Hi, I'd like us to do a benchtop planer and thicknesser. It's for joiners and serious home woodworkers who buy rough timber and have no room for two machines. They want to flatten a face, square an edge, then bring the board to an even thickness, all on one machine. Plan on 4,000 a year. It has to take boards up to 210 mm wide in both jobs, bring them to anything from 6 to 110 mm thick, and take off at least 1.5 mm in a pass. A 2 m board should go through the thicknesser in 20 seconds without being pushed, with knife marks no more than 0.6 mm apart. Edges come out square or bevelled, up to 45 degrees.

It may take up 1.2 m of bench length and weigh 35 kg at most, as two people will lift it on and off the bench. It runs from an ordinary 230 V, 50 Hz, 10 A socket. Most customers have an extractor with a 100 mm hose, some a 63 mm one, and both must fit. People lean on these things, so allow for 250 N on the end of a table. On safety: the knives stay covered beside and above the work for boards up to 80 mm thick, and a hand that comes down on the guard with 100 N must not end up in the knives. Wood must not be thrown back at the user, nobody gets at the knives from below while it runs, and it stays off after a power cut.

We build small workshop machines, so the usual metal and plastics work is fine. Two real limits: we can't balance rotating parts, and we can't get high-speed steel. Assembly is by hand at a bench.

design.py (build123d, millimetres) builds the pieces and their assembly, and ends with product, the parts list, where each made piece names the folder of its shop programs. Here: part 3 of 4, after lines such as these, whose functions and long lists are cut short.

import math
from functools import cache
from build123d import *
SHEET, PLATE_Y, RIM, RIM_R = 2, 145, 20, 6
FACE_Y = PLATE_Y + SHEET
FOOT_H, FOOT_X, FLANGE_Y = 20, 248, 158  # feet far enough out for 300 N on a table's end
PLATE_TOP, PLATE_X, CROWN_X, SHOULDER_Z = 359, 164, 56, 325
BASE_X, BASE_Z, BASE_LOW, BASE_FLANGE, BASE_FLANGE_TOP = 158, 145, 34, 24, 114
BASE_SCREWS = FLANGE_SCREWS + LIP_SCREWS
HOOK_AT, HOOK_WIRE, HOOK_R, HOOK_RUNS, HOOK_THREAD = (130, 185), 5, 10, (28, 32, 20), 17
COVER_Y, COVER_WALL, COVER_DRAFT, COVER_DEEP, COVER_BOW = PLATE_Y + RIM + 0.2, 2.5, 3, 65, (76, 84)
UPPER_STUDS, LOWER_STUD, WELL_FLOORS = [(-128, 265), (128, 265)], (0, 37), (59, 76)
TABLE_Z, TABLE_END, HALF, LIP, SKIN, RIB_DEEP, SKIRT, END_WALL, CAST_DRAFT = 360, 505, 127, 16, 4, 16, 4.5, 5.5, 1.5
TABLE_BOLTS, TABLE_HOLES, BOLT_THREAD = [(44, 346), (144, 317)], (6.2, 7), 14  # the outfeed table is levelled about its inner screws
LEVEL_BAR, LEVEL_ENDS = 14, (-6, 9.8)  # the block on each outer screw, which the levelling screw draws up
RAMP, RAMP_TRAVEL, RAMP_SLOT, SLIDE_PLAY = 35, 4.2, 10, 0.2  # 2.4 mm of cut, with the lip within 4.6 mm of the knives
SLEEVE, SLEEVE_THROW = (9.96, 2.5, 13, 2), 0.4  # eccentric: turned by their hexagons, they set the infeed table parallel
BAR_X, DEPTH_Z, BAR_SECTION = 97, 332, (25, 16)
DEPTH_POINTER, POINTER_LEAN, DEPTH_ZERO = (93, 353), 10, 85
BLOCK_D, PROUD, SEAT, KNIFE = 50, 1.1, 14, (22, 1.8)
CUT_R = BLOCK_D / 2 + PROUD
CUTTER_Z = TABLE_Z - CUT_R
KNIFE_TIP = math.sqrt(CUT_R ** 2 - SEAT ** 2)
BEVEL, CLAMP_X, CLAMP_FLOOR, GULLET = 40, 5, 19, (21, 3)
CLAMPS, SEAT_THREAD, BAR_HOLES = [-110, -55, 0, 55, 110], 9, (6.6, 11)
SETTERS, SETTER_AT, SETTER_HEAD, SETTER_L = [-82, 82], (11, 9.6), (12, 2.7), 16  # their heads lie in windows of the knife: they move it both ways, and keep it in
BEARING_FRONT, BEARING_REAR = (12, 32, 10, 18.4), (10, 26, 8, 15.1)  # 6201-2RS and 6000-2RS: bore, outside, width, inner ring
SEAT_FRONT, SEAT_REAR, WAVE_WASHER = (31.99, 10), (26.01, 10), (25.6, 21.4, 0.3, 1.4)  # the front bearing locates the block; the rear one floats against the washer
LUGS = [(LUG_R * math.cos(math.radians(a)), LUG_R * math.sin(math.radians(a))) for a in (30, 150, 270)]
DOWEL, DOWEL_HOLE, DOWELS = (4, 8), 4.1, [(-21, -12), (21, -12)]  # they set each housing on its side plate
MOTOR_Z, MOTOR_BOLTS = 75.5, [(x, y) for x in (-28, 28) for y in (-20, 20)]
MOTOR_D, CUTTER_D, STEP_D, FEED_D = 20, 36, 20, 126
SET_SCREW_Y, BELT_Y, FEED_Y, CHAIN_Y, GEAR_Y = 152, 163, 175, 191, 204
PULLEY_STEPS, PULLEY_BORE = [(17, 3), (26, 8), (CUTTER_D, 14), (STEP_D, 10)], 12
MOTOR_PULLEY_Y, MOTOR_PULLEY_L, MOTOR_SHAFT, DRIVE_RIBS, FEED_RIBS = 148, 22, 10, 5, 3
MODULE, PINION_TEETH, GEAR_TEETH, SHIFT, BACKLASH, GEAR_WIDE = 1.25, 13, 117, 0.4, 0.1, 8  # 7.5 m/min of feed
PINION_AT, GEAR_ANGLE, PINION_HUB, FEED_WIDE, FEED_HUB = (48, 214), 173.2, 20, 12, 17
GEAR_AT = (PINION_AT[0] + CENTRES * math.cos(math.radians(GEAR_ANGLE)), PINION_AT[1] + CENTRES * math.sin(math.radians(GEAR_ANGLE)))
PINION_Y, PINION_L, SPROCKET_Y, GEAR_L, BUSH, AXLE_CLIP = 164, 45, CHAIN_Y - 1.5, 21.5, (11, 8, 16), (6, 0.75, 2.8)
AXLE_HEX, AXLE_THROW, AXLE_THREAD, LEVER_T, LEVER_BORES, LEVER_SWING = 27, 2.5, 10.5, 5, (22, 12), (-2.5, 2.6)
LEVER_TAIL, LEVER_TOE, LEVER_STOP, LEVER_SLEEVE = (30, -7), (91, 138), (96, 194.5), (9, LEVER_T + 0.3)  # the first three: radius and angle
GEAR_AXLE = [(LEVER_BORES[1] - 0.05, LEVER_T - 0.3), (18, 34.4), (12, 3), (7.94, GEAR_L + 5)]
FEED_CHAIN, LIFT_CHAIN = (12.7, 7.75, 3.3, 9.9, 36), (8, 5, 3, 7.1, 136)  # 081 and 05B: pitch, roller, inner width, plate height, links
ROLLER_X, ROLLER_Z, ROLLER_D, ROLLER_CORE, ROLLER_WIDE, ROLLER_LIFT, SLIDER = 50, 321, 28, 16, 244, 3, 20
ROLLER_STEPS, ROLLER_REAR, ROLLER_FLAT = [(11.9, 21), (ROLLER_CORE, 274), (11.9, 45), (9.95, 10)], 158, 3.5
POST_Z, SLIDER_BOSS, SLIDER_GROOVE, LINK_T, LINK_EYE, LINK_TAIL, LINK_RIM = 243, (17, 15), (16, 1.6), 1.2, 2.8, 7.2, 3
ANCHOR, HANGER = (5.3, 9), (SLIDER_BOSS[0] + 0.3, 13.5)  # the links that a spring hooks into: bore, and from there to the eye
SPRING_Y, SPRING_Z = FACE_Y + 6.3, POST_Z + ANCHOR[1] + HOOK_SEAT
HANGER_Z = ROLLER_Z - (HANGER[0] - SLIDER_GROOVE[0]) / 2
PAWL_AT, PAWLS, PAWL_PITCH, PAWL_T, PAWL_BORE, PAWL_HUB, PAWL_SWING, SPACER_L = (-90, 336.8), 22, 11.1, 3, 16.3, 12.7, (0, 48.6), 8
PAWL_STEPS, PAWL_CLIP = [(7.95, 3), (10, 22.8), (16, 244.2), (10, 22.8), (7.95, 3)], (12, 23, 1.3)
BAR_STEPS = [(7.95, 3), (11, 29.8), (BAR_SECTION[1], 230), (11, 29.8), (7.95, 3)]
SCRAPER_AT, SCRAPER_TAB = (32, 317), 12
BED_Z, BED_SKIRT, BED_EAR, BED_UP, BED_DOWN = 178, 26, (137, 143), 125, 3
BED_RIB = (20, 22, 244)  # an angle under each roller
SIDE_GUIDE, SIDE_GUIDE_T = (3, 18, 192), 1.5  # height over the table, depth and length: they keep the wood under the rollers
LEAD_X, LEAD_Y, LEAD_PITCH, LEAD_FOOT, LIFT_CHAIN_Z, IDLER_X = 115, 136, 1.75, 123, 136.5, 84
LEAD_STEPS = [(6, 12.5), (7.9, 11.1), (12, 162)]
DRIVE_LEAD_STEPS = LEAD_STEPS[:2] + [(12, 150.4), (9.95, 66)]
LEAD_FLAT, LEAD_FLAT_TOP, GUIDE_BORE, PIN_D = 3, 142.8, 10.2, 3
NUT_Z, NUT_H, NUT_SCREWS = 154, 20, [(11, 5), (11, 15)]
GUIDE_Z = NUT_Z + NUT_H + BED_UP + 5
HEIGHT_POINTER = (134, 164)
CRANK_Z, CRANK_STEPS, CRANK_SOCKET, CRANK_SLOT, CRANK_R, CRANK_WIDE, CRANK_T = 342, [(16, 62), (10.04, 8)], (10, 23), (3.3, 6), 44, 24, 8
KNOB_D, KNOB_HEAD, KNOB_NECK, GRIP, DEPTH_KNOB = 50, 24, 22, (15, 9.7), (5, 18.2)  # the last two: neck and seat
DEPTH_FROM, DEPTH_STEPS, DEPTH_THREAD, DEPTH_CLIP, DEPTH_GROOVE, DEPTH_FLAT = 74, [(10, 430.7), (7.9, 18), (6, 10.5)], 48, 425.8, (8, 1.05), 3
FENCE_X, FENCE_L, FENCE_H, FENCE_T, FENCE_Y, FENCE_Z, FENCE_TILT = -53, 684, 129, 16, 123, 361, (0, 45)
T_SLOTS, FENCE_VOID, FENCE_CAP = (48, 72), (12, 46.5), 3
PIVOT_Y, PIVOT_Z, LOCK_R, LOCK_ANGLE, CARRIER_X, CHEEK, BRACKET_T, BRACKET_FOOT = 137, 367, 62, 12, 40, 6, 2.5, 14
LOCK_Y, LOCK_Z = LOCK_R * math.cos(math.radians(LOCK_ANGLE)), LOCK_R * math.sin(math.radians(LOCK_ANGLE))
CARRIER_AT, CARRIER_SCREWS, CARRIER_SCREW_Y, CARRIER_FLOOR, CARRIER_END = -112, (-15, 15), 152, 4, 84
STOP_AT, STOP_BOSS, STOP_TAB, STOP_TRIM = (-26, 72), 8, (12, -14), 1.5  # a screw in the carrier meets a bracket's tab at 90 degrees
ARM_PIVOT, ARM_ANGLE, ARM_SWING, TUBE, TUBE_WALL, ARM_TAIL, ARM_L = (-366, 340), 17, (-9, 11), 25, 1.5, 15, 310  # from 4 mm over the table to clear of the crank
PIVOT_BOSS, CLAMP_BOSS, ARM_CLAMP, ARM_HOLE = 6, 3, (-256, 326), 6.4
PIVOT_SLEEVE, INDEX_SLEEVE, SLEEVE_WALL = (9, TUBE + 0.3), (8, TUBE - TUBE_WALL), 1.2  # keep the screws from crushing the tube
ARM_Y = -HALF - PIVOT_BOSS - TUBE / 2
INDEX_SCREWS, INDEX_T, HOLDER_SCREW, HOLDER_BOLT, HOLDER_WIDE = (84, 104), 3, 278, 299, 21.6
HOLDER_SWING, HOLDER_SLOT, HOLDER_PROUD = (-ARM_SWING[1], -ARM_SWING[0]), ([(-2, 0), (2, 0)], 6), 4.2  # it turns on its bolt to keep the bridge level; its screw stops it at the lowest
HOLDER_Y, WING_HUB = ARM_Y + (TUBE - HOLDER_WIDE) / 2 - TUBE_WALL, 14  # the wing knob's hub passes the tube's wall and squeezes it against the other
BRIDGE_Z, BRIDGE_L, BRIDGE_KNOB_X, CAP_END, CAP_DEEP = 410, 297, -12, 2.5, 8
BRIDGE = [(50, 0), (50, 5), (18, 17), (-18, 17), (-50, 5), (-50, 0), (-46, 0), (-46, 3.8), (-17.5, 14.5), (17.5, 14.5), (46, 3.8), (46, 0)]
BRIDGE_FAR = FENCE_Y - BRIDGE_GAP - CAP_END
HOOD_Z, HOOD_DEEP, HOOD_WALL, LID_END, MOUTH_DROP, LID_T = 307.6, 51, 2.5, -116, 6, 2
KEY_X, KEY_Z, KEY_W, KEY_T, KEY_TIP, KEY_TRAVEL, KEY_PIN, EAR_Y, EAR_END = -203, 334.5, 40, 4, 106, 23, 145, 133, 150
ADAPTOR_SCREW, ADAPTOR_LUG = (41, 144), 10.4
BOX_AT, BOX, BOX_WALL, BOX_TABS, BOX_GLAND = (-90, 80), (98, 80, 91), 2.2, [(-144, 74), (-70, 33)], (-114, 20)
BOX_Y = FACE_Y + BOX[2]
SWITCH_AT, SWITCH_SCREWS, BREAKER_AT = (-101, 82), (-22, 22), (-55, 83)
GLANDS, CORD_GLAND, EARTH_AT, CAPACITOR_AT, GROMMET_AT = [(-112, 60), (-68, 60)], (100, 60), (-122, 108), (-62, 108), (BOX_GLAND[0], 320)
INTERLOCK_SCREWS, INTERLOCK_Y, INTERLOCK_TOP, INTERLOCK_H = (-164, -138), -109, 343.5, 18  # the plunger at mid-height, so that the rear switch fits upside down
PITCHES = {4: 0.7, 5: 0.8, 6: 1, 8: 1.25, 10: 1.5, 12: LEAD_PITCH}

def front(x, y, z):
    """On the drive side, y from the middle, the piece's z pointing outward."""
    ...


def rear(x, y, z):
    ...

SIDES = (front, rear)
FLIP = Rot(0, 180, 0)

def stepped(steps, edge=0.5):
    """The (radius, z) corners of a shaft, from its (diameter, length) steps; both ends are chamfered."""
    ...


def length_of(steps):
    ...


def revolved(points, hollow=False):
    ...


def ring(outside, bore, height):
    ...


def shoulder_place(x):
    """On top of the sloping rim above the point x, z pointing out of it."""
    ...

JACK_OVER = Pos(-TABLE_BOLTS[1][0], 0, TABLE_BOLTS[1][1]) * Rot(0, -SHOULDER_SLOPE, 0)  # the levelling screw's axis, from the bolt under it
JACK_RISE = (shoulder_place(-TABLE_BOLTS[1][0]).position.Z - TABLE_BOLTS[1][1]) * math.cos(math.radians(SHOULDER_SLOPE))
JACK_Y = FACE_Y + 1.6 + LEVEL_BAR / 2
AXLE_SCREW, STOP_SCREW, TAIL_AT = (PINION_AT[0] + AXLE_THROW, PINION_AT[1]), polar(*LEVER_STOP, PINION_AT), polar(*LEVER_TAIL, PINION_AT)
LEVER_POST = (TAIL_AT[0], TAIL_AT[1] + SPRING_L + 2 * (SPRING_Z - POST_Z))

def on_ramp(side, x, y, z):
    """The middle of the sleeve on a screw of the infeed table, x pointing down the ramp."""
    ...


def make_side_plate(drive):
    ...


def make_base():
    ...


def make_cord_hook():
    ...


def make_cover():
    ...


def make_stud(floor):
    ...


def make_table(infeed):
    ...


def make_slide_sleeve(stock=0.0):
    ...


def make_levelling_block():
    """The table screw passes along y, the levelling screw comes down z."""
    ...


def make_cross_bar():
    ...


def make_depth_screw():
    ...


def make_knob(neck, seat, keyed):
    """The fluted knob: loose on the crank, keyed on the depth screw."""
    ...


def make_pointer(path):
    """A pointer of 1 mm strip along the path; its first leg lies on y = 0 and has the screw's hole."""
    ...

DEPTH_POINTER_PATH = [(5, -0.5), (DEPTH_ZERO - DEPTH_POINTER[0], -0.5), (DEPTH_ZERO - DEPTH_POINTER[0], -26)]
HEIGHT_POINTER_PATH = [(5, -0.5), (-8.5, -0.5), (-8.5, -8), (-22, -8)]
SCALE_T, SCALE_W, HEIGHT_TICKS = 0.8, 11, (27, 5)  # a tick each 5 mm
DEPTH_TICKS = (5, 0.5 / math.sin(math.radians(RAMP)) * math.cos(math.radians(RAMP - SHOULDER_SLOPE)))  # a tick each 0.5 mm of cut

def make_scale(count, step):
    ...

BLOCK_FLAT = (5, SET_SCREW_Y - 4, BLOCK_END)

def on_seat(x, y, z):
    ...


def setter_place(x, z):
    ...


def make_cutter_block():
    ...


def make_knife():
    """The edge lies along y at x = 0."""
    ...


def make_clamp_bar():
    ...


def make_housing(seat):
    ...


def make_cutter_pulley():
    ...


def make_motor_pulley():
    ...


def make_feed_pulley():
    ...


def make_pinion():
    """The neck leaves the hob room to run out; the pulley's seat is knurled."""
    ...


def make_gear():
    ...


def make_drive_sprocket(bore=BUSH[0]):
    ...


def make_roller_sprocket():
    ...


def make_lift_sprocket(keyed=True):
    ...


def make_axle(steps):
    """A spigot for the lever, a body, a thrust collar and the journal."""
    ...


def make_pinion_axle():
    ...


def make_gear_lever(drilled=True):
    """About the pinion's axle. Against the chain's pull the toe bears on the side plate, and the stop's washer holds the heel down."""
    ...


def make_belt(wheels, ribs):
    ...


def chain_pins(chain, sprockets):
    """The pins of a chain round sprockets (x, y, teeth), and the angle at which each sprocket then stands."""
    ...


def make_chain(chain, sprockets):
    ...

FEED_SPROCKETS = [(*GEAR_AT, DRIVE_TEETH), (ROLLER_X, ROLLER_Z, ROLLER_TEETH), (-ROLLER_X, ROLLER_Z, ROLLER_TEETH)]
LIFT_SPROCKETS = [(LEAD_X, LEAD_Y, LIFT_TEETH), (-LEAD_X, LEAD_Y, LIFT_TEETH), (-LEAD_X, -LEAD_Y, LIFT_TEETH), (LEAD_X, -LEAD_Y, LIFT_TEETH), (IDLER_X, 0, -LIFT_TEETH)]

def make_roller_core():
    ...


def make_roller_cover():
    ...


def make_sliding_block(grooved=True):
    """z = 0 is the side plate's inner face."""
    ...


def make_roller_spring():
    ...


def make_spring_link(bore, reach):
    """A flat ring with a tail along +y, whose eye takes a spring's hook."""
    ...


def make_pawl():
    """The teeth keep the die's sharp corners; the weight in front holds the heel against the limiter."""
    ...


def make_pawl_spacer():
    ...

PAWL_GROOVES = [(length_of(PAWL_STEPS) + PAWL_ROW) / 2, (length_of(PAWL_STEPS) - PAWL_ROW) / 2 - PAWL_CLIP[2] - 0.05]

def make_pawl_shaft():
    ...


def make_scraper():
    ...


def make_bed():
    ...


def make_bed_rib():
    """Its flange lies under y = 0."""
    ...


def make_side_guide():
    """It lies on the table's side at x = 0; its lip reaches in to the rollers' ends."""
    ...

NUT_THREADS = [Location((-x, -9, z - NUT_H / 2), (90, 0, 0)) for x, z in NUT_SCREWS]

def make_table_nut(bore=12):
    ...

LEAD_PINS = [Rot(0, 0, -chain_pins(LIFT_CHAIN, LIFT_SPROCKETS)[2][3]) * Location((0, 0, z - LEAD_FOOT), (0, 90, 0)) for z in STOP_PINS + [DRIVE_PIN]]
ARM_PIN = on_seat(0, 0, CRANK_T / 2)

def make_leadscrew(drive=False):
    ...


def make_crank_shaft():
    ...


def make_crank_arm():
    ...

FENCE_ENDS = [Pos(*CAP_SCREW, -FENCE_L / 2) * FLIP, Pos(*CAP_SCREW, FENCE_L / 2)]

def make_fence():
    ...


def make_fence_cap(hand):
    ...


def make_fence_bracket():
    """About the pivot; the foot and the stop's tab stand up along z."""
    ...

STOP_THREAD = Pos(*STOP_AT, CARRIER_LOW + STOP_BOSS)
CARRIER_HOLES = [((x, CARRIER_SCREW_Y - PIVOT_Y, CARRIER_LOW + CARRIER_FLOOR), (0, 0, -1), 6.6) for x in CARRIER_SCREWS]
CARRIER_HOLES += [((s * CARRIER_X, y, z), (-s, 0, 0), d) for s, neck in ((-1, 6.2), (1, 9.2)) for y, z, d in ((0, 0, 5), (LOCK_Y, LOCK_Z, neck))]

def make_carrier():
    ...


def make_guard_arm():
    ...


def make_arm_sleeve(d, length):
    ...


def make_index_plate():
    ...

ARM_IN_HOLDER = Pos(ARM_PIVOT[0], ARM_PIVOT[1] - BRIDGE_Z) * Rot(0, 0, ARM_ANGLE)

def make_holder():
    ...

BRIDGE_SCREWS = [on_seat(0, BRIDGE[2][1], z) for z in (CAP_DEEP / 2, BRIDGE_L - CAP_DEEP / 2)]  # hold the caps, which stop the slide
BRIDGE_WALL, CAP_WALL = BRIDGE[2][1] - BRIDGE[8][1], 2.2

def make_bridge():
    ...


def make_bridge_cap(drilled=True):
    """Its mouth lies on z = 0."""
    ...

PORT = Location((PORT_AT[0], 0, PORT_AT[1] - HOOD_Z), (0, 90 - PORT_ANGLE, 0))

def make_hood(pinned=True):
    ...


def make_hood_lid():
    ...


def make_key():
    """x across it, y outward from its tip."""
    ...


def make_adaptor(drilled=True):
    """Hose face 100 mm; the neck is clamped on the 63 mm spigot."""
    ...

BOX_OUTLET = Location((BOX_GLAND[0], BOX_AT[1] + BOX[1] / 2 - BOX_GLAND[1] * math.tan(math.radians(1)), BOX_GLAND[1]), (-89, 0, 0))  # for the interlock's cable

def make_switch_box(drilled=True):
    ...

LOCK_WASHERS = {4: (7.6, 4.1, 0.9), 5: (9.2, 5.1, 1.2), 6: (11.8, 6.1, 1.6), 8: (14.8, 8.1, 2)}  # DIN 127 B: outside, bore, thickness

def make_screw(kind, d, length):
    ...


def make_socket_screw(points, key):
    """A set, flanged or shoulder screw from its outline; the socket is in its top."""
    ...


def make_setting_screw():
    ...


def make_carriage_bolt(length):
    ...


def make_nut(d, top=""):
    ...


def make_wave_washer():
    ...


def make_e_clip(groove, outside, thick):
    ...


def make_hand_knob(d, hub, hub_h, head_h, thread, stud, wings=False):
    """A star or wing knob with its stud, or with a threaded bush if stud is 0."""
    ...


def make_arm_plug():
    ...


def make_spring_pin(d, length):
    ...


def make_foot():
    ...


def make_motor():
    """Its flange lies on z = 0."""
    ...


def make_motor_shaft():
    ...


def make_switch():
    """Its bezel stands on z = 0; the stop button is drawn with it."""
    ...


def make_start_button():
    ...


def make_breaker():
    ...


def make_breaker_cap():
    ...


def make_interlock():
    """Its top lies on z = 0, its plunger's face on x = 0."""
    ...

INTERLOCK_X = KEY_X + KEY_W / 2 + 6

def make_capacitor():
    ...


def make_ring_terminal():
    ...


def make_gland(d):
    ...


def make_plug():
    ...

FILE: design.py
if __name__ == "__main__":
    cap, button, pan = (lambda d, length, kind=kind: make_screw(kind, d, length) for kind in ("ISO4762", "ISO7380", "ISO7045"))
    tapping = lambda length: make_screw("TAPPING", 2.9, length)
    set_screw = lambda length: make_socket_screw([(1.9, -length), (2.5, 0.6 - length), (2.5, 0)], 2.5)
    shoulder_screw = make_socket_screw([(3, -21), (3, -10), (3.99, -10), (3.99, 0), (6.5, 0), (6.5, 5.5)], 4)
    flanged_screw = make_socket_screw([(2.5, -12), (3, -11.5), (3, 0), (6.8, 0), (6.8, 1.2), (5, 1.2), (4.2, 2.4), (2.7, 3.3)], 4)
    washer = {d: ring(*sizes) for d, sizes in {5: (10, 5.3, 1), 6: (12, 6.4, 1.6), 8: (16, 8.4, 1.6)}.items()}
    large_washer = {d: ring(*sizes) for d, sizes in {5: (15, 5.3, 1), 6: (18, 6.4, 1.6), 8: (24, 8.4, 2)}.items()}
    up = lambda z: Pos(0, 0, z)
    spin = lambda angle: Rot(0, 0, angle)
    lock_washer = {d: ring(*sizes) for d, sizes in LOCK_WASHERS.items()}
    locked = lambda screw, d, length: up(LOCK_WASHERS[d][2]) * screw(d, length)

    feed_angles, lift_angles = chain_pins(FEED_CHAIN, FEED_SPROCKETS)[2], chain_pins(LIFT_CHAIN, LIFT_SPROCKETS)[2]
    gear_angle = feed_angles[0] + 180
    pinion_angle = GEAR_ANGLE + 180 / PINION_TEETH - (gear_angle - GEAR_ANGLE - 180) * GEAR_TEETH / PINION_TEETH
    feet = [Pos(x, y, FOOT_H) for y in (-FLANGE_Y, FLANGE_Y) for x in (-FOOT_X, FOOT_X)]
    hooks = [rear(x, PLATE_Y, HOOK_AT[1]) * spin(angle) for x, angle in ((-HOOK_AT[0], 0), (HOOK_AT[0], 180))]
    studs = [(x, z, floor) for places, floor in zip((UPPER_STUDS, [LOWER_STUD]), WELL_FLOORS) for x, z in places]
    outfeed_bolts = [(side(-x, FACE_Y, z), block, length) for side in SIDES for (x, z), block, length in zip(TABLE_BOLTS, (0, LEVEL_BAR), (16, 30))]
    sleeves = [on_ramp(side, x, PLATE_Y - SLIDE_PLAY, z) for side in SIDES for x, z in TABLE_BOLTS]
    jacks = [JACK_OVER * Pos(0, y, 0) for y in (-JACK_Y, JACK_Y)]
    depth = Location((DEPTH_FROM, 0, DEPTH_Z), (0, 90, 0))
    depth_knob = depth * up(DEPTH_STEPS[0][1])
    block = front(0, 0, CUTTER_Z) * spin(math.degrees(math.acos(SEAT / CUT_R)))
    knives = [block, block * spin(180)]
    rollers = [front(x, 0, z) * spin(angle) for (x, z, _), angle in zip(FEED_SPROCKETS[1:], feed_angles[1:])]
    posts = [side(x, FACE_Y, POST_Z) for x in (ROLLER_X, -ROLLER_X) for side in SIDES] + [front(LEVER_POST[0], FACE_Y, LEVER_POST[1])]
    spring_feet = [(x, y, SPRING_Z) for x in (ROLLER_X, -ROLLER_X) for y in (-SPRING_Y, SPRING_Y)] + [(TAIL_AT[0], -SPRING_Y, TAIL_AT[1] + SPRING_Z - POST_Z)]

    tail = front(TAIL_AT[0], FACE_Y + LEVER_T, TAIL_AT[1])
    anchors = [post * up(SPRING_Y - FACE_Y) * spin(angle) for post, angle in zip(posts, (0, 0, 0, 0, 180))] + [tail * up(1 + LINK_T / 2)]
    pawl_ys = [(k - (PAWLS - 1) / 2) * PAWL_PITCH for k in range(PAWLS)]
    spacer_ys = [y + PAWL_PITCH / 2 for y in pawl_ys[:-1]]
    pawl_shaft = front(PAWL_AT[0], -length_of(PAWL_STEPS) / 2, PAWL_AT[1])
    leads = [Pos(x, y) * spin(angle) for (x, y, _), angle in zip(LIFT_SPROCKETS[:4], lift_angles)]
    bed_nuts = [Pos(x, y, NUT_Z + NUT_H / 2) * Rot(*turn) for (x, y, _), turn in zip(LIFT_SPROCKETS, ((0, 0, 0), (0, 180, 0), (0, 0, 180), (180, 0, 0)))]
    guide = Pos(LEAD_X, -LEAD_Y, GUIDE_Z + NUT_H / 2)
    height_pointer = Pos(-BASE_X, *HEIGHT_POINTER) * spin(-90)
    crank = Pos(LEAD_X, -LEAD_Y, CRANK_Z)
    crank_arm = crank * up(CRANK_STEPS[0][1])
    grip = crank_arm * Pos(CRANK_R, 0, CRANK_T)
    lead_pins = [leads[3] * up(LEAD_FOOT) * place for place in LEAD_PINS]

    fence = Pos(FENCE_X, FENCE_Y, FENCE_Z) * Plane.YZ.location
    carrier = Pos(CARRIER_AT, PIVOT_Y, PIVOT_Z)
    brackets = [carrier * Pos(x, 0) * Plane.YZ.location for x in (-CARRIER_X - BRACKET_T, CARRIER_X)]
    fence_screws = [b * Location((FENCE_Y + FENCE_T - PIVOT_Y, z + FENCE_Z - PIVOT_Z, BRACKET_FOOT), (0, 90, 0)) for b in brackets for z in T_SLOTS]
    cheeks = [carrier * Location((s * (CARRIER_X + BRACKET_T), 0, 0), (0, s * 90, 0)) for s in (-1, 1)]
    lock = Pos(0, LOCK_Y, LOCK_Z)
    arm = front(ARM_PIVOT[0], -ARM_Y, ARM_PIVOT[1]) * spin(ARM_ANGLE)
    arm_clamp = front(ARM_CLAMP[0], HALF + CLAMP_BOSS + INDEX_T, ARM_CLAMP[1])
    holder, bridge = front(0, -HOLDER_Y, BRIDGE_Z), front(0, -BRIDGE_FAR, BRIDGE_Z)
    keys = [Pos(KEY_X, 0, KEY_Z) * spin(angle) * Pos(0, KEY_TIP) for angle in (180, 0)]
    interlocks = [Pos(INTERLOCK_X, y, INTERLOCK_TOP - INTERLOCK_H / 2) * Rot(turn, 0, 0) * up(INTERLOCK_H / 2) for y, turn in ((INTERLOCK_Y, 0), (-INTERLOCK_Y, 180))]
    adaptor = up(HOOD_Z) * PORT
    adaptor_screw = adaptor * Location((0, *ADAPTOR_SCREW), (0, 90, 0))
    glands = [front(x, PLATE_Y, z) * FLIP for x, z in GLANDS] + [rear(CORD_GLAND[0], FACE_Y, CORD_GLAND[1])]
    outlet = front(0, FACE_Y, 0) * BOX_OUTLET
    switch, breaker = front(SWITCH_AT[0], BOX_Y, SWITCH_AT[1]), front(BREAKER_AT[0], BOX_Y, BREAKER_AT[1])
    earth, capacitor = front(EARTH_AT[0], FACE_Y + 0.5, EARTH_AT[1]) * spin(-90), front(CAPACITOR_AT[0], FACE_Y + 0.5, CAPACITOR_AT[1])
    plug = Location((215, 330, 19.75), (0, -90, 0))
    lugs = [(earth, 0.75), (capacitor, 1)]
    at = lambda place, y: front(place[0], y, place[1])
    pointer_seats = [at(DEPTH_POINTER, HALF + 1), height_pointer * front(0, 1, 0)]
    housing_seats = [side(x, FACE_Y, CUTTER_Z + z) for side in SIDES for x, z in LUGS]
    motor_seats = [front(x, FACE_Y + 1, MOTOR_Z + z) for x, z in MOTOR_BOLTS]
    axle_seat, tail_seat = at(AXLE_SCREW, PLATE_Y - 1.6) * FLIP, tail * up(1 + LINK_T)
    roller_seats = [place * up(CHAIN_Y + 2.5) for place in rollers]
    nut_seats, guide_seats = ([place * hole * up(SHEET) for place in places for hole in NUT_THREADS] for places in (bed_nuts, [guide]))

    assembly = Compound(children=[
        make_base(),  # Base-1
        front(0, PLATE_Y, 0) * make_side_plate(True),  # Front plate-1
        rear(0, PLATE_Y, 0) * make_side_plate(False),  # Rear plate-1
        *[side(x, FACE_Y, z) * cap(5, 10) for side in SIDES for x, z in BASE_SCREWS],  # Base screw
        *[side(x, PLATE_Y - SHEET, z) * FLIP * make_nut(5) for side in SIDES for x, z in BASE_SCREWS],  # Base nut
        *[place * foot for foot in [make_foot()] for place in feet],  # Foot
        *[place * up(-5.6) * FLIP * cap(6, 16) for place in feet],  # Foot screw
        *[place * up(SHEET) * make_nut(6, "lock") for place in feet],  # Foot nut
        *[place * up(-8) * hook for hook in [make_cord_hook()] for place in hooks],  # Cord hook
        *[place * side * make_nut(5) for place in hooks for side in (up(SHEET), FLIP)],  # Hook nut
        front(0, COVER_Y, 0) * make_cover(),  # Drive cover-1
        *[front(x, FACE_Y - 8, z) * make_stud(floor) for x, z, floor in studs[:2]],  # Short stud
        at(LOWER_STUD, FACE_Y - 8) * make_stud(WELL_FLOORS[1]),  # Long stud-1
        *[front(x, PLATE_Y, z) * FLIP * make_nut(5) for x, z, _ in studs],  # Stud nut
        *[front(x, COVER_Y + floor, z) * make_nut(5, "dome") for x, z, floor in studs],  # Cap nut
        up(TABLE_Z) * spin(180) * make_table(False),  # Outfeed table-1
        *[place * washer[6] for place, _, _ in outfeed_bolts],  # Table washer
        *[place * up(1.6 + block) * lock_washer[6] for place, block, _ in outfeed_bolts],  # Spring washer
        *[place * up(3.2 + block) * cap(6, length) for place, block, length in outfeed_bolts[::2]],  # Table screw
        *[place * up(3.2 + block) * cap(6, length) for place, block, length in outfeed_bolts[1::2]],  # Long table screw
        *[place * level for level in [make_levelling_block()] for place in jacks],  # Levelling block
        *[place * up(4 + 16) * cap(5, 16) for place in jacks],  # Levelling screw
        *[place * up(JACK_RISE) * make_nut(5) for place in jacks],  # Levelling nut
        up(TABLE_Z) * make_table(True),  # Infeed table-1
        *[place * sleeve for sleeve in [make_slide_sleeve()] for place in sleeves],  # Slide sleeve
        *[place * Pos(-SLEEVE_THROW, 0, SLEEVE[1] + SLEEVE[3]) * cap(6, 16) for place in sleeves],  # Sleeve screw
        front(BAR_X, -length_of(BAR_STEPS) / 2, DEPTH_Z) * make_cross_bar(),  # Cross bar-1
        depth * make_depth_screw(),  # Depth screw-1
        depth * up(DEPTH_CLIP - 1) * spin(180) * make_e_clip(8, 16, 1),  # Depth clip-1
        depth_knob * make_knob(*DEPTH_KNOB, True),  # Depth knob-1
        depth_knob * up(DEPTH_KNOB[1]) * washer[6],  # Knob washer-1
        depth_knob * up(DEPTH_KNOB[1] + 1.6) * make_nut(6, "lock"),  # Knob nut-1
        Pos(DEPTH_POINTER[0], -HALF, DEPTH_POINTER[1]) * Rot(0, POINTER_LEAN, 0) * make_pointer(DEPTH_POINTER_PATH),  # Depth pointer-1
        height_pointer * make_pointer(HEIGHT_POINTER_PATH),  # Height pointer-1
        *[place * lock_washer[4] for place in pointer_seats],  # Pointer lock washer
        *[place * locked(pan, 4, 8) for place in pointer_seats],  # Pointer screw
        height_pointer * rear(0, SHEET, 0) * make_nut(4),  # Pointer nut-1
        shoulder_place(DEPTH_ZERO) * Pos(0, -PLATE_Y - RIM + 2) * make_scale(*DEPTH_TICKS),  # Depth scale-1
        Plane((-PLATE_X, PLATE_Y + RIM - 2 - SCALE_W, HEIGHT_POINTER[1] - 5), (0, 0, 1), (-1, 0, 0)).location * make_scale(*HEIGHT_TICKS),  # Height scale-1
        block * make_cutter_block(),  # Cutter block-1
        *[place * on_seat(KNIFE_TIP, SEAT, 0) * knife for knife in [make_knife()] for place in knives],  # Knife
        *[place * bar for bar in [make_clamp_bar()] for place in knives],  # Clamp bar
        *[place * on_seat(CLAMP_X, CLAMP_FLOOR, z) * button(6, 12) for place in knives for z in CLAMPS],  # Knife screw
        *[place * setter_place(SETTER_AT[0], z) * screw for screw in [make_setting_screw()] for place in knives for z in SETTERS],  # Setting screw
        front(0, PLATE_Y - BEARING_FRONT[2], CUTTER_Z) * ring(BEARING_FRONT[3], BEARING_FRONT[0], BEARING_FRONT[2]),  # Front inner ring-1
        front(0, PLATE_Y - BEARING_FRONT[2], CUTTER_Z) * ring(BEARING_FRONT[1], BEARING_FRONT[3] + 0.6, BEARING_FRONT[2]),  # Front outer ring-1
        rear(0, PLATE_Y - WAVE_WASHER[3] - BEARING_REAR[2], CUTTER_Z) * ring(BEARING_REAR[3], BEARING_REAR[0], BEARING_REAR[2]),  # Rear inner ring-1
        rear(0, PLATE_Y - WAVE_WASHER[3] - BEARING_REAR[2], CUTTER_Z) * ring(BEARING_REAR[1], BEARING_REAR[3] + 0.6, BEARING_REAR[2]),  # Rear outer ring-1
        rear(0, PLATE_Y - WAVE_WASHER[3], CUTTER_Z) * make_wave_washer(),  # Wave washer-1
        front(0, PLATE_Y, CUTTER_Z) * FLIP * make_housing(SEAT_FRONT),  # Front housing-1
        rear(0, PLATE_Y, CUTTER_Z) * FLIP * make_housing(SEAT_REAR),  # Rear housing-1
        *[side(x, FACE_Y - DOWEL[1], CUTTER_Z + z) * revolved(stepped([DOWEL], 0.4)) for side in SIDES for x, z in DOWELS],  # Housing dowel
        *[place * lock_washer[5] for place in housing_seats],  # Housing lock washer
        *[place * locked(cap, 5, 12) for place in housing_seats],  # Housing screw
        block * up(PLATE_Y) * make_cutter_pulley(),  # Cutter pulley-1
        block * on_seat(0, BLOCK_FLAT[0] + 8, SET_SCREW_Y) * set_screw(8),  # Cutter set screw-1
        block * up(PLATE_Y + length_of(PULLEY_STEPS)) * large_washer[6],  # Pulley washer-1
        block * up(PLATE_Y + length_of(PULLEY_STEPS) + 1.6) * flanged_screw,  # Pulley screw-1
        front(0, PLATE_Y, MOTOR_Z) * make_motor(),  # Motor-1
        front(0, PLATE_Y, MOTOR_Z) * make_motor_shaft(),  # Motor shaft-1
        *[front(x, FACE_Y, MOTOR_Z + z) * washer[5] for x, z in MOTOR_BOLTS],  # Motor washer
        *[place * lock_washer[5] for place in motor_seats],  # Motor lock washer
        *[place * locked(cap, 5, 12) for place in motor_seats],  # Motor screw
        front(0, MOTOR_PULLEY_Y, MOTOR_Z) * make_motor_pulley(),  # Motor pulley-1
        Pos(0, -SET_SCREW_Y, MOTOR_Z + MOTOR_D / 2) * set_screw(6),  # Motor set screw-1
        front(0, BELT_Y, 0) * make_belt([(0, MOTOR_Z, MOTOR_D / 2), (0, CUTTER_Z, CUTTER_D / 2)], DRIVE_RIBS),  # Drive belt-1
        front(0, FEED_Y, 0) * make_belt([(*PINION_AT, FEED_D / 2), (0, CUTTER_Z, STEP_D / 2)], FEED_RIBS),  # Feed belt-1
        at(PINION_AT, FACE_Y) * make_pinion_axle(),  # Pinion axle-1
        at(AXLE_SCREW, PLATE_Y) * FLIP * washer[8],  # Axle washer-1
        axle_seat * lock_washer[8],  # Axle lock washer-1
        axle_seat * locked(cap, 8, 14),  # Axle screw-1
        at(PINION_AT, FACE_Y) * make_gear_lever(),  # Gear lever-1
        at(GEAR_AT, FACE_Y + LEVER_T - GEAR_AXLE[0][1]) * make_axle(GEAR_AXLE),  # Gear axle-1
        at(STOP_SCREW, FACE_Y) * make_arm_sleeve(*LEVER_SLEEVE),  # Lever sleeve-1
        at(STOP_SCREW, FACE_Y + LEVER_SLEEVE[1]) * large_washer[6],  # Lever washer-1
        at(STOP_SCREW, FACE_Y + LEVER_SLEEVE[1] + 1.6) * cap(6, 16),  # Lever screw-1
        at(STOP_SCREW, PLATE_Y) * FLIP * make_nut(6),  # Lever nut-1
        tail_seat * lock_washer[5],  # Tail lock washer-1
        tail_seat * locked(cap, 5, 8),  # Tail screw-1
        *[at(place, y + 0.1) * make_e_clip(6, 12, 0.7) for place, y in ((PINION_AT, PINION_Y + PINION_L), (GEAR_AT, SPROCKET_Y + GEAR_L + 2))],  # Axle clip
        at(PINION_AT, PINION_Y) * spin(pinion_angle) * make_pinion(),  # Pinion-1

        *[at(place, y) * ring(BUSH[0] + 0.03, *BUSH[1:]) for place, y in ((PINION_AT, PINION_Y), (PINION_AT, PINION_Y + PINION_L - BUSH[2]), (GEAR_AT, SPROCKET_Y))],  # Bush
        at(PINION_AT, FEED_Y) * make_feed_pulley(),  # Feed pulley-1
        at(GEAR_AT, GEAR_Y) * spin(gear_angle) * make_gear(),  # Gear-1
        at(GEAR_AT, SPROCKET_Y + GEAR_L) * spin(gear_angle) * FLIP * make_drive_sprocket(),  # Drive sprocket-1
        at(GEAR_AT, SPROCKET_Y + GEAR_L) * large_washer[8],  # Gear washer-1
        front(0, CHAIN_Y, 0) * make_chain(FEED_CHAIN, FEED_SPROCKETS),  # Feed chain-1
        *[place * up(-ROLLER_REAR) * core for core in [make_roller_core()] for place in rollers],  # Roller core
        *[place * rubber for rubber in [make_roller_cover()] for place in rollers],  # Roller cover
        *[place * up(CHAIN_Y) * sprocket for sprocket in [make_roller_sprocket()] for place in rollers],  # Roller sprocket
        *[place * up(CHAIN_Y + 1.5) * large_washer[5] for place in rollers],  # Roller washer
        *[place * lock_washer[5] for place in roller_seats],  # Roller lock washer
        *[place * locked(button, 5, 10) for place in roller_seats],  # Roller screw
        *[side(x, PLATE_Y, ROLLER_Z) * slider for slider in [make_sliding_block()] for x in (ROLLER_X, -ROLLER_X) for side in SIDES],  # Sliding block
        *[Location((x, y, HANGER_Z), (-90, 0, 0)) * link for link in [make_spring_link(*HANGER)] for x, y, _ in spring_feet[:4]],  # Spring hanger
        *[Pos(*foot) * spin(90) * make_roller_spring() for foot in spring_feet],  # Roller spring

        *[place * link for link in [make_spring_link(*ANCHOR)] for place in anchors],  # Spring anchor
        *[place * up(SPRING_Y - FACE_Y + LINK_T / 2) * cap(5, 16) for place in posts],  # Spring post
        *[place * washer[5] for place in posts + [tail]],  # Post washer
        *[place * side * make_nut(5) for side in (up(1), up(-SHEET) * FLIP) for place in posts],  # Post nut
        pawl_shaft * make_pawl_shaft(),  # Pawl shaft-1
        *[pawl_shaft * up(z + 0.025) * make_e_clip(*PAWL_CLIP) for z in PAWL_GROOVES],  # Pawl clip
        *[at(PAWL_AT, -y) * pawl for pawl in [make_pawl()] for y in pawl_ys],  # Pawl
        *[at(PAWL_AT, -y - SPACER_L / 2) * spacer for spacer in [make_pawl_spacer()] for y in spacer_ys],  # Pawl spacer
        Pos(SCRAPER_AT[0], 0, SCRAPER_AT[1]) * Plane.YZ.location * make_scraper(),  # Scraper-1
        up(BED_Z) * make_bed(),  # Thicknessing table-1
        *[spin(angle) * front(ROLLER_X, -BED_RIB[2] / 2, BED_Z - SHEET) * rib for rib in [make_bed_rib()] for angle in (0, 180)],  # Table rib
        *[spin(angle) * Pos(-SIDE_GUIDE[2] / 2, HALF, BED_Z) * Plane.YZ.location * strip for strip in [make_side_guide()] for angle in (180, 0)],  # Side guide
        *[place * nut for nut in [make_table_nut()] for place in bed_nuts],  # Table nut
        *[place * lock_washer[5] for place in nut_seats],  # Bed lock washer
        *[place * locked(cap, 5, 10) for place in nut_seats],  # Nut screw
        guide * make_table_nut(GUIDE_BORE),  # Spindle guide-1
        *[place * lock_washer[5] for place in guide_seats],  # Guide lock washer
        *[place * locked(cap, 5, 10) for place in guide_seats],  # Guide screw
        *[place * up(LEAD_FOOT) * screw for screw in [make_leadscrew()] for place in leads[:3]],  # Leadscrew
        leads[3] * up(LEAD_FOOT) * make_leadscrew(True),  # Driving leadscrew-1
        *[place * up(BASE_Z) * washer[8] for place in leads],  # Thrust washer
        *[place * up(LIFT_CHAIN_Z) * sprocket for sprocket in [make_lift_sprocket()] for place in leads],  # Lift sprocket
        *[place * up(LIFT_CHAIN_Z - 3.3) * FLIP * make_nut(6, "lock") for place in leads],  # Sprocket nut
        Pos(IDLER_X, 0, LIFT_CHAIN_Z) * spin(lift_angles[4]) * make_lift_sprocket(False),  # Idler sprocket-1
        Pos(IDLER_X, 0, BASE_Z - SHEET - 10) * FLIP * shoulder_screw,  # Idler screw-1
        Pos(IDLER_X, 0, BASE_Z) * make_nut(6),  # Idler nut-1
        up(LIFT_CHAIN_Z) * make_chain(LIFT_CHAIN, LIFT_SPROCKETS),  # Lift chain-1
        *[place * make_spring_pin(PIN_D, 16) for place in lead_pins[:2]],  # Stop pin
        lead_pins[2] * make_spring_pin(PIN_D, 16),  # Drive pin-1
        crank * make_crank_shaft(),  # Crank shaft-1
        crank_arm * make_crank_arm(),  # Crank arm-1
        crank_arm * ARM_PIN * make_spring_pin(PIN_D, 20),  # Crank pin-1
        grip * up(0.1) * make_knob(*GRIP, False),  # Crank grip-1
        grip * up(10) * shoulder_screw,  # Grip screw-1
        grip * up(-CRANK_T) * FLIP * make_nut(6, "thin"),  # Grip nut-1
        fence * make_fence(),  # Fence-1
        fence * up(-FENCE_L / 2) * make_fence_cap(1),  # Left fence cap-1
        fence * up(FENCE_L / 2) * FLIP * make_fence_cap(-1),  # Right fence cap-1
        *[fence * end * up(FENCE_CAP) * tapping(9.5) for end in FENCE_ENDS],  # Fence cap screw
        *[place * bracket for bracket in [make_fence_bracket()] for place in brackets],  # Fence bracket
        *[place * up(BRACKET_T) * cap(5, 10) for place in fence_screws],  # Fence screw
        *[place * up(-2) * FLIP * make_nut(5) for place in fence_screws],  # Fence nut
        carrier * make_carrier(),  # Fence carrier-1
        *[carrier * Pos(place) * lock_washer[6] for place, _, _ in CARRIER_HOLES[:2]],  # Carrier lock washer
        *[carrier * Pos(place) * locked(cap, 6, 16) for place, _, _ in CARRIER_HOLES[:2]],  # Carrier screw
        carrier * Pos(*STOP_AT, STOP_TAB[1] + BRACKET_T / 2 + 20) * cap(5, 20),  # Stop screw-1
        carrier * STOP_THREAD * make_nut(5),  # Stop nut-1
        *[place * up(-5) * make_spring_pin(5, 10) for place in cheeks],  # Fence pivot
        lock * cheeks[1] * spin(LOCK_ANGLE) * make_carriage_bolt(100),  # Lock bolt-1
        lock * cheeks[0] * washer[6],  # Lock washer-1
        lock * cheeks[0] * up(1.6) * make_hand_knob(32, 12, 10, 11, 6, 0),  # Fence knob-1
        arm * make_guard_arm(),  # Guard arm-1
        arm * Location((-ARM_TAIL, 0, 0), (0, 90, 0)) * make_arm_plug(),  # Arm plug-1
        arm * make_index_plate(),  # Index plate-1
        *[arm * on_seat(x, -TUBE / 2 - INDEX_T, 0) * FLIP * pan(5, 35) for x in INDEX_SCREWS],  # Index screw
        *[arm * on_seat(x, TUBE / 2, 0) * make_nut(5, "lock") for x in INDEX_SCREWS],  # Index nut
        *[arm * on_seat(x, TUBE_WALL - TUBE / 2, 0) * make_arm_sleeve(*INDEX_SLEEVE) for x in INDEX_SCREWS],  # Index sleeve
        arm * up(-TUBE / 2) * make_arm_sleeve(*PIVOT_SLEEVE),  # Pivot sleeve-1
        *[place * washer[6] for place in (arm * up(PIVOT_SLEEVE[1] - TUBE / 2), arm_clamp)],  # Arm washer
        arm * up(PIVOT_SLEEVE[1] - TUBE / 2 + 1.6) * spin(-60) * make_hand_knob(32, WING_HUB, 9, 12, 6, 35, True),  # Pivot knob-1
        arm_clamp * up(1.6) * make_hand_knob(48, 14, 30, 15, 6, 14),  # Arm knob-1
        holder * make_holder(),  # Guard holder-1
        holder * ARM_IN_HOLDER * on_seat(HOLDER_SCREW, TUBE / 2 + HOLDER_PROUD, 0) * cap(5, 16),  # Holder screw-1
        arm * Pos(HOLDER_BOLT, 0, -TUBE / 2) * FLIP * make_carriage_bolt(35),  # Holder bolt-1
        holder * ARM_IN_HOLDER * Pos(HOLDER_BOLT, 0, HOLDER_WIDE / 2) * spin(60) * make_hand_knob(32, WING_HUB, 9, 12, 6, 0, True),  # Holder knob-1
        holder * on_seat(BRIDGE_KNOB_X, BRIDGE[2][1] + 16, 0) * make_hand_knob(27, 12, 6, 10, 5, 16),  # Bridge knob-1
        bridge * make_bridge(),  # Bridge guard-1
        *[side(0, y - CAP_DEEP, BRIDGE_Z) * end for end in [make_bridge_cap()] for side, y in zip(SIDES, (BRIDGE_L - BRIDGE_FAR, BRIDGE_FAR))],  # Bridge cap
        *[bridge * place * up(CAP_WALL - 0.05) * tapping(9.5) for place in BRIDGE_SCREWS],  # Bridge cap screw
        up(HOOD_Z) * make_hood(),  # Hood-1
        up(HOOD_Z) * make_hood_lid(),  # Hood lid-1
        *[place * key for key in [make_key()] for place in keys],  # Hood key
        *[Pos(KEY_X, y, KEY_Z) * make_spring_pin(PIN_D, 10) for y in (-KEY_PIN, KEY_PIN)],  # Key pin
        adaptor * make_adaptor(),  # Adaptor-1
        adaptor_screw * up(ADAPTOR_LUG / 2 - 0.72) * pan(5, 16),  # Adaptor screw-1
        adaptor_screw * up(0.72 - ADAPTOR_LUG / 2) * FLIP * make_nut(5),  # Adaptor nut-1
        front(0, FACE_Y, 0) * make_switch_box(),  # Switch box-1
        *[at(place, FACE_Y + 2.5) * cap(5, 16) for place in BOX_TABS],  # Box screw
        *[at(place, y) * FLIP * make_nut(5, "lock") for place, y in zip(BOX_TABS, (PLATE_Y - SHEET, PLATE_Y))],  # Box nut
        switch * make_switch(),  # Switch-1
        switch * Pos(0, 12) * make_start_button(),  # Start button-1
        *[switch * Pos(x, 0, 9) * tapping(16) for x in SWITCH_SCREWS],  # Switch screw
        breaker * up(-BOX_WALL) * make_breaker(),  # Breaker-1
        breaker * make_breaker_cap(),  # Breaker cap-1
        *[place * limit for limit in [make_interlock()] for place in interlocks],  # Interlock switch
        *[place * Location((KEY_X + KEY_W / 2 - INTERLOCK_X, -5, KEY_Z - INTERLOCK_TOP), (0, 90, 0)) * pin for pin in [revolved([(1.5, 0), (3, 1.5), (3, 13)])] for place in interlocks],  # Interlock plunger
        *[Pos(x, y, INTERLOCK_TOP - INTERLOCK_H) * FLIP * pan(4, 25) for y in (INTERLOCK_Y, -INTERLOCK_Y) for x in INTERLOCK_SCREWS],  # Interlock screw
        capacitor * make_capacitor(),  # Capacitor-1
        earth * make_ring_terminal(),  # Earth terminal-1
        *[place * up(thick) * pan(4, 10) for place, thick in lugs],  # Earth screw
        *[place * up(-0.5) * ring(8, 4.3, 0.5) for place, _ in lugs],  # Earth washer
        *[place * up(-0.5 - SHEET) * FLIP * make_nut(4, "lock") for place, _ in lugs],  # Earth nut
        *[place * gland for gland in [make_gland(16)] for place in glands],  # Cable gland
        *[place * up(-SHEET) * FLIP * make_nut(16) for place in glands],  # Gland nut
        outlet * make_gland(12),  # Box gland-1
        outlet * up(-BOX_WALL) * FLIP * make_nut(12),  # Box gland nut-1
        at(GROMMET_AT, PLATE_Y) * revolved([(2.6, -2), (7, -2), (7, 0), (5, 0), (5, 2), (7, 2), (7, 4), (2.6, 4)], hollow=True),  # Grommet-1
        plug * make_plug(),  # Plug-1
    ])

    def n(name, *numbers):
        return [f"{name}-{k}" for k in numbers or [1]]

    def one(*names):
        return [f"{name}-1" for name in names]

    def upto(name, count):
        return n(name, *range(1, count + 1))

    def thread(male, d, start, end, pitch=None):
        return {"male": male, "d": d, "pitch": pitch or PITCHES[d], "from": list(start), "to": list(end)}

    def axial(male, d, z0, z1, pitch=None):
        return thread(male, d, (0, 0, z0), (0, 0, z1), pitch)

    def put(copies, way=None, travel=40, **more):
        return {"put": copies, **({"from": list(way), "travel": travel} if way else {}), **more}

    def group(name, steps, way, travel):
        return [{"group": name, "steps": steps}, put([f"@{name}"], way, travel)]

    def out(place):
        return tuple(place.z_axis.direction)

    def hinge(name, place, axis, on="frame", **more):
        return {"name": name, "type": "hinge", "on": on, "moves": name, "at": list(place), "axis": list(axis), **more}

    def slide(name, place, axis, span, on="frame", **more):
        return {**hinge(name, place, axis, on, **more), "type": "slide", "range": span}

    def cable(d, colour, *stations):
        return {"d": d, "finish": f"{colour} rubber", "through": [["frame", list(p), list(way)] for p, way in stations]}

    X, Y, Z, NX, NY, NZ = (1, 0, 0), (0, 1, 0), (0, 0, 1), (-1, 0, 0), (0, -1, 0), (0, 0, -1)
    GREY, ZINC, BLACK = "#858585 paint", "zinc steel", "black plastic"
    MADE = {
        ("steel DC01", GREY): ["Base", "Front plate", "Rear plate"],  # masked bare where they are screwed together, so that the earth reaches all of the frame
        ("steel DC01", ZINC): ["Thicknessing table", "Table rib", "Side guide", "Fence bracket", "Depth pointer", "Height pointer", "Scraper", "Spring hanger", "Spring anchor"],
        ("mild steel S235", ZINC): ["Pawl", "Pivot sleeve", "Index sleeve", "Lever sleeve"],
        ("steel C45", ZINC): ["Cord hook", "Levelling block"],
        ("structural steel S355", "blackened steel"): ["Gear axle"],
        ("mild steel S235", "#e4e4e4 paint"): ["Guard arm"],
        ("mild steel S235", "blackened steel"): ["Crank arm", "Index plate", "Gear lever"],
        ("free-cutting steel 11SMnPb30", ZINC): ["Short stud", "Long stud", "Pawl shaft", "Depth screw"],
        ("free-cutting steel 11SMnPb30", "blackened steel"): ["Crank shaft", "Leadscrew", "Driving leadscrew"],
        ("steel C45", "steel"): ["Cutter block", "Cutter pulley", "Motor pulley", "Pinion", "Pinion axle", "Roller core"],
        ("tool steel O1", "steel"): ["Knife"],
        ("spring steel", "blackened steel"): ["Roller spring"],
        ("sintered steel", "grey steel"): ["Drive sprocket", "Roller sprocket", "Lift sprocket", "Idler sprocket", "Slide sleeve", "Table nut", "Spindle guide"],
        ("sintered bronze", "bronze"): ["Sliding block"],
        ("aluminium A380", "aluminium"): ["Outfeed table", "Infeed table", "Front housing", "Rear housing", "Feed pulley", "Fence carrier", "Guard holder"],
        ("aluminium 6063-T6", "aluminium"): ["Fence", "Bridge guard"],
        ("aluminium 6061-T6", "aluminium"): ["Clamp bar", "Cross bar"],
        ("aluminium 5052-H32", "aluminium"): ["Height scale", "Depth scale"],
        ("PA6-GF30", "#858585 plastic"): ["Drive cover"],
        ("PA6", "white plastic"): ["Gear"],
        ("ABS", BLACK): ["Depth knob", "Crank grip", "Bridge cap", "Hood", "Hood lid", "Hood key", "Adaptor", "Pawl spacer"],
        ("PP", "#505050 plastic"): ["Left fence cap", "Right fence cap"],
        ("ABS V0", BLACK): ["Switch box"],
        ("rubber NR", "black rubber"): ["Roller cover"],
    }

    STANDARD = {  # screws in metal that stay in for good, and have no lock nut or spring washer, go in with thread-locking compound
        "ISO4762 M5x8": ["Tail screw"], "ISO4762 M5x20": ["Stop screw"], "ISO2338 4x8": ["Housing dowel"],
        "ISO4762 M5x10": ["Nut screw", "Guide screw", "Fence screw", "Base screw"], "ISO4762 M5x12": ["Housing screw", "Motor screw"],
        "ISO4762 M5x16": ["Levelling screw", "Spring post", "Holder screw", "Box screw"],
        "ISO4762 M6x16": ["Foot screw", "Table screw", "Sleeve screw", "Lever screw", "Carrier screw"], "ISO4762 M6x30": ["Long table screw"], "ISO4762 M8x14": ["Axle screw"],
        "ISO7380 M6x12": ["Knife screw"], "ISO7380 M5x10": ["Roller screw"],
        "ISO7045 M4x8": ["Pointer screw"], "ISO7045 M4x10": ["Earth screw"], "ISO7045 M4x25": ["Interlock screw"],
        "ISO7045 M5x16": ["Adaptor screw"], "ISO7045 M5x35": ["Index screw"], "TAPPING 2.9x16": ["Switch screw"], "TAPPING 2.9x9.5": ["Fence cap screw", "Bridge cap screw"],
        "ISO4026 M5x8": ["Cutter set screw"], "ISO4026 M5x6": ["Motor set screw"],
        "ISO4032 M4": ["Pointer nut"], "ISO4032 M5": ["Base nut", "Hook nut", "Stud nut", "Levelling nut", "Post nut", "Fence nut", "Stop nut", "Adaptor nut"],
        "ISO4032 M6": ["Idler nut", "Lever nut"], "ISO4035 M6": ["Grip nut"], "ISO4035 M12x1.5": ["Box gland nut"], "ISO4035 M16x1.5": ["Gland nut"],
        "ISO10511 M4": ["Earth nut"], "ISO7040 M5": ["Index nut", "Box nut"], "ISO7040 M6": ["Sprocket nut", "Foot nut", "Knob nut"], "DIN1587 M5": ["Cap nut"],
        "ISO7089 M5": ["Motor washer", "Post washer"], "ISO7089 M6": ["Table washer", "Lock washer", "Arm washer", "Knob washer"], "ISO7089 M8": ["Thrust washer", "Axle washer"],
        "DIN6799 6": ["Axle clip"], "DIN6799 8": ["Depth clip"], "DIN6799 12": ["Pawl clip"], "GLAND M12": ["Box gland"], "GLAND M16": ["Cable gland"],
    }
    MOTOR, SWITCH = "enclosed series motor 230 V 1500 W, 15000 rpm, flange mounted", "two-pole no-volt release switch 230 V 16 A"
    BREAKER, INTERLOCK = "overload circuit breaker 250 V 7 A", "enclosed plunger limit switch 250 V 16 A"
    UNITS = {  # name: what is bought, material, finish, grams, threads
        "Motor": (MOTOR, "steel", BLACK, 3300, [thread(False, 5, (x, y, 0), (x, y, -10)) for x, y in MOTOR_BOLTS]), "Motor shaft": (MOTOR, "steel", "steel", 50, []),
        "Switch": (SWITCH, "PA6 V0", "#9a9a9a plastic", 70, []), "Start button": (SWITCH, "PA6 V0", "#707070 plastic", 5, []),
        "Breaker": (BREAKER, "PA6 V0", BLACK, 20, [axial(True, 11, 0, 10, 1)]), "Breaker cap": (BREAKER, "PVC", BLACK, 3, [axial(False, 11, 0, 9, 1)]),
        "Interlock switch": (INTERLOCK, "PA6 V0", BLACK, 30, []), "Interlock plunger": (INTERLOCK, "acetal", "grey plastic", 1, []),
        "Capacitor": ("delta suppression capacitor 0.33 uF 275 V, with earthing lug", "PBT", "yellow plastic", 12, []),
        "Earth terminal": ("crimp ring terminal M4, 0.5-1.5 mm2", "copper", "tin", 1, []),
        "Plug": ("earthed mains plug 230 V 16 A, moulded on a cord of 3 x 1 mm2", "PVC", BLACK, 196, []),
        "Grommet": ("rubber grommet for a 10 mm hole, 2 mm panel", "rubber", "black rubber", 1, []),
        "Foot": ("rubber foot 34 x 20, screw hole M6", "rubber", "black rubber", 18, []),
        "Drive belt": ("ribbed belt 5PJ605", "rubber", "black rubber", 25, []), "Feed belt": ("ribbed belt 3PJ510", "rubber", "black rubber", 13, []),
        "Feed chain": ("roller chain 081, 36 pitches", "steel", "grey steel", 130, []), "Lift chain": ("roller chain 05B-1, 136 pitches", "steel", "grey steel", 195, []),
        **{f"{end} {side} ring": (f"sealed ball bearing {size}-2RS", "bearing steel 100Cr6", "steel", grams, []) for end, size, weights in (("Front", 6201, (12, 25)), ("Rear", 6000, (6, 13)))
           for side, grams in zip(("inner", "outer"), weights)},
        "Spring washer": ("spring lock washer M6, DIN 127 B, 6.1 x 11.8 x 1.6", "spring steel", ZINC, 1, []),
        **{f"{name} lock washer": (f"spring lock washer M{d}, DIN 127 B, {bore} x {outside} x {t}", "spring steel", ZINC, round(lock_washer[d].volume * 0.00785, 1), [])
           for d, names in ((4, ["Pointer"]), (5, ["Housing", "Motor", "Tail", "Roller", "Bed", "Guide"]), (6, ["Carrier"]), (8, ["Axle"])) for outside, bore, t in [LOCK_WASHERS[d]] for name in names},
        "Earth washer": ("serrated lock washer M4, DIN 6798 A, 4.3 x 8 x 0.5", "spring steel", ZINC, 0.1, []),
        "Arm plug": ("ribbed plug for tube 25 x 25 x 1-2.5, 9 deep", "polyethylene", BLACK, 3, []),
        **{name: (f"large washer ISO7093 {size}", "steel", ZINC, grams, [])
           for name, size, grams in (("Roller washer", "M5, 15 x 1", 1), ("Pulley washer", "M6, 18 x 1.6", 3), ("Lever washer", "M6, 18 x 1.6", 3), ("Gear washer", "M8, 24 x 2", 6))},
        "Wave washer": ("wave spring washer for bearing 6000, 25.6 x 21.4 x 0.3, 40 N", "spring steel", "bright steel", 0.4, []),
        "Pulley screw": ("flanged button head screw M6 x 12, ISO 7380-2", "steel", "blackened steel", 4, [axial(True, 6, 0, -12)]),
        "Setting screw": ("slotted pan head screw with large head M5 x 16, DIN 921", "steel", "blackened steel", 4.5, [axial(True, 5, 0, -SETTER_L)]),
        "Bush": ("oil-filled bronze plain bearing, 8 bore, 11 outside, 16 long", "sintered bronze", "bronze", 5, []),
        **{name: (f"slotted spring pin ISO 8752 {d} x {length}", "spring steel", "blackened steel", round(d * d * length / 250, 1), [])
           for name, d, length in (("Key pin", 3, 10), ("Stop pin", 3, 16), ("Drive pin", 3, 16), ("Crank pin", 3, 20), ("Fence pivot", 5, 10))},
        "Idler screw": ("shoulder screw 8 x 10, M6, ISO 7379", "steel", "blackened steel", 11, [axial(True, 6, -10, -21)]),
        "Grip screw": ("shoulder screw 8 x 10, M6, ISO 7379", "steel", "blackened steel", 11, [axial(True, 6, -10, -21)]),
        "Lock bolt": ("carriage bolt M6 x 100, DIN 603", "steel", ZINC, 24, [axial(True, 6, -76, -100)]),
        "Holder bolt": ("carriage bolt M6 x 35, DIN 603", "steel", ZINC, 10, [axial(True, 6, -17, -35)]),
        "Fence knob": ("star knob 32, M6 threaded bush", "PA6-GF30", BLACK, 14, [axial(False, 6, 0, 16)]),
        "Arm knob": ("star knob 48 with long hub, M6x14 stud", "PA6-GF30", "#303030 plastic", 38, [axial(True, 6, 0, -14)]),
        "Bridge knob": ("star knob 27, M5x16 stud", "PA6-GF30", BLACK, 9, [axial(True, 5, 0, -16)]),
        "Pivot knob": ("wing knob 32, M6x35 stud", "PA6-GF30", "#303030 plastic", 14, [axial(True, 6, -20, -35)]),
        "Holder knob": ("wing knob 32, M6 threaded bush", "PA6-GF30", "#303030 plastic", 8, [axial(False, 6, 0, 16)]),
    }
    pieces = {name: {"folder": name.lower().replace(" ", "_"), "material": material, "finish": finish} for (material, finish), names in MADE.items() for name in names}
    pieces |= {name: {"bought": size} for size, names in STANDARD.items() for name in names}
    pieces |= {name: {"bought": what, "material": material, "finish": finish, "grams": grams, "threads": threads} for name, (what, material, finish, grams, threads) in UNITS.items()}
    for name in ("Levelling screw", "Holder screw"):
        pieces[name]["finish"] = "blackened steel"
    pieces["Wave washer"]["flexible"] = True
    for name, steps in (("Leadscrew", LEAD_STEPS), ("Driving leadscrew", DRIVE_LEAD_STEPS)):
        pieces[name]["threads"] = [axial(True, 12, length_of(steps[:2]), length_of(steps[:3])), axial(True, 6, 0, steps[0][1] - 1.6)]
    pieces["Table nut"]["threads"] = [axial(False, 12, -NUT_H / 2, NUT_H / 2)]
    pieces["Depth screw"]["threads"] = [axial(True, 10, 0, DEPTH_THREAD), axial(True, 6, length_of(DEPTH_STEPS[:2]) + 1.5, length_of(DEPTH_STEPS))]
    pieces["Cross bar"]["threads"] = [thread(False, 10, *[(x, 0, length_of(BAR_STEPS) / 2) for x in (-BAR_SECTION[0] / 2, BAR_SECTION[0] / 2)])]

    ROLLER_NAMES, KEY_NAMES = ("right roller", "left roller"), ("front key", "rear key")
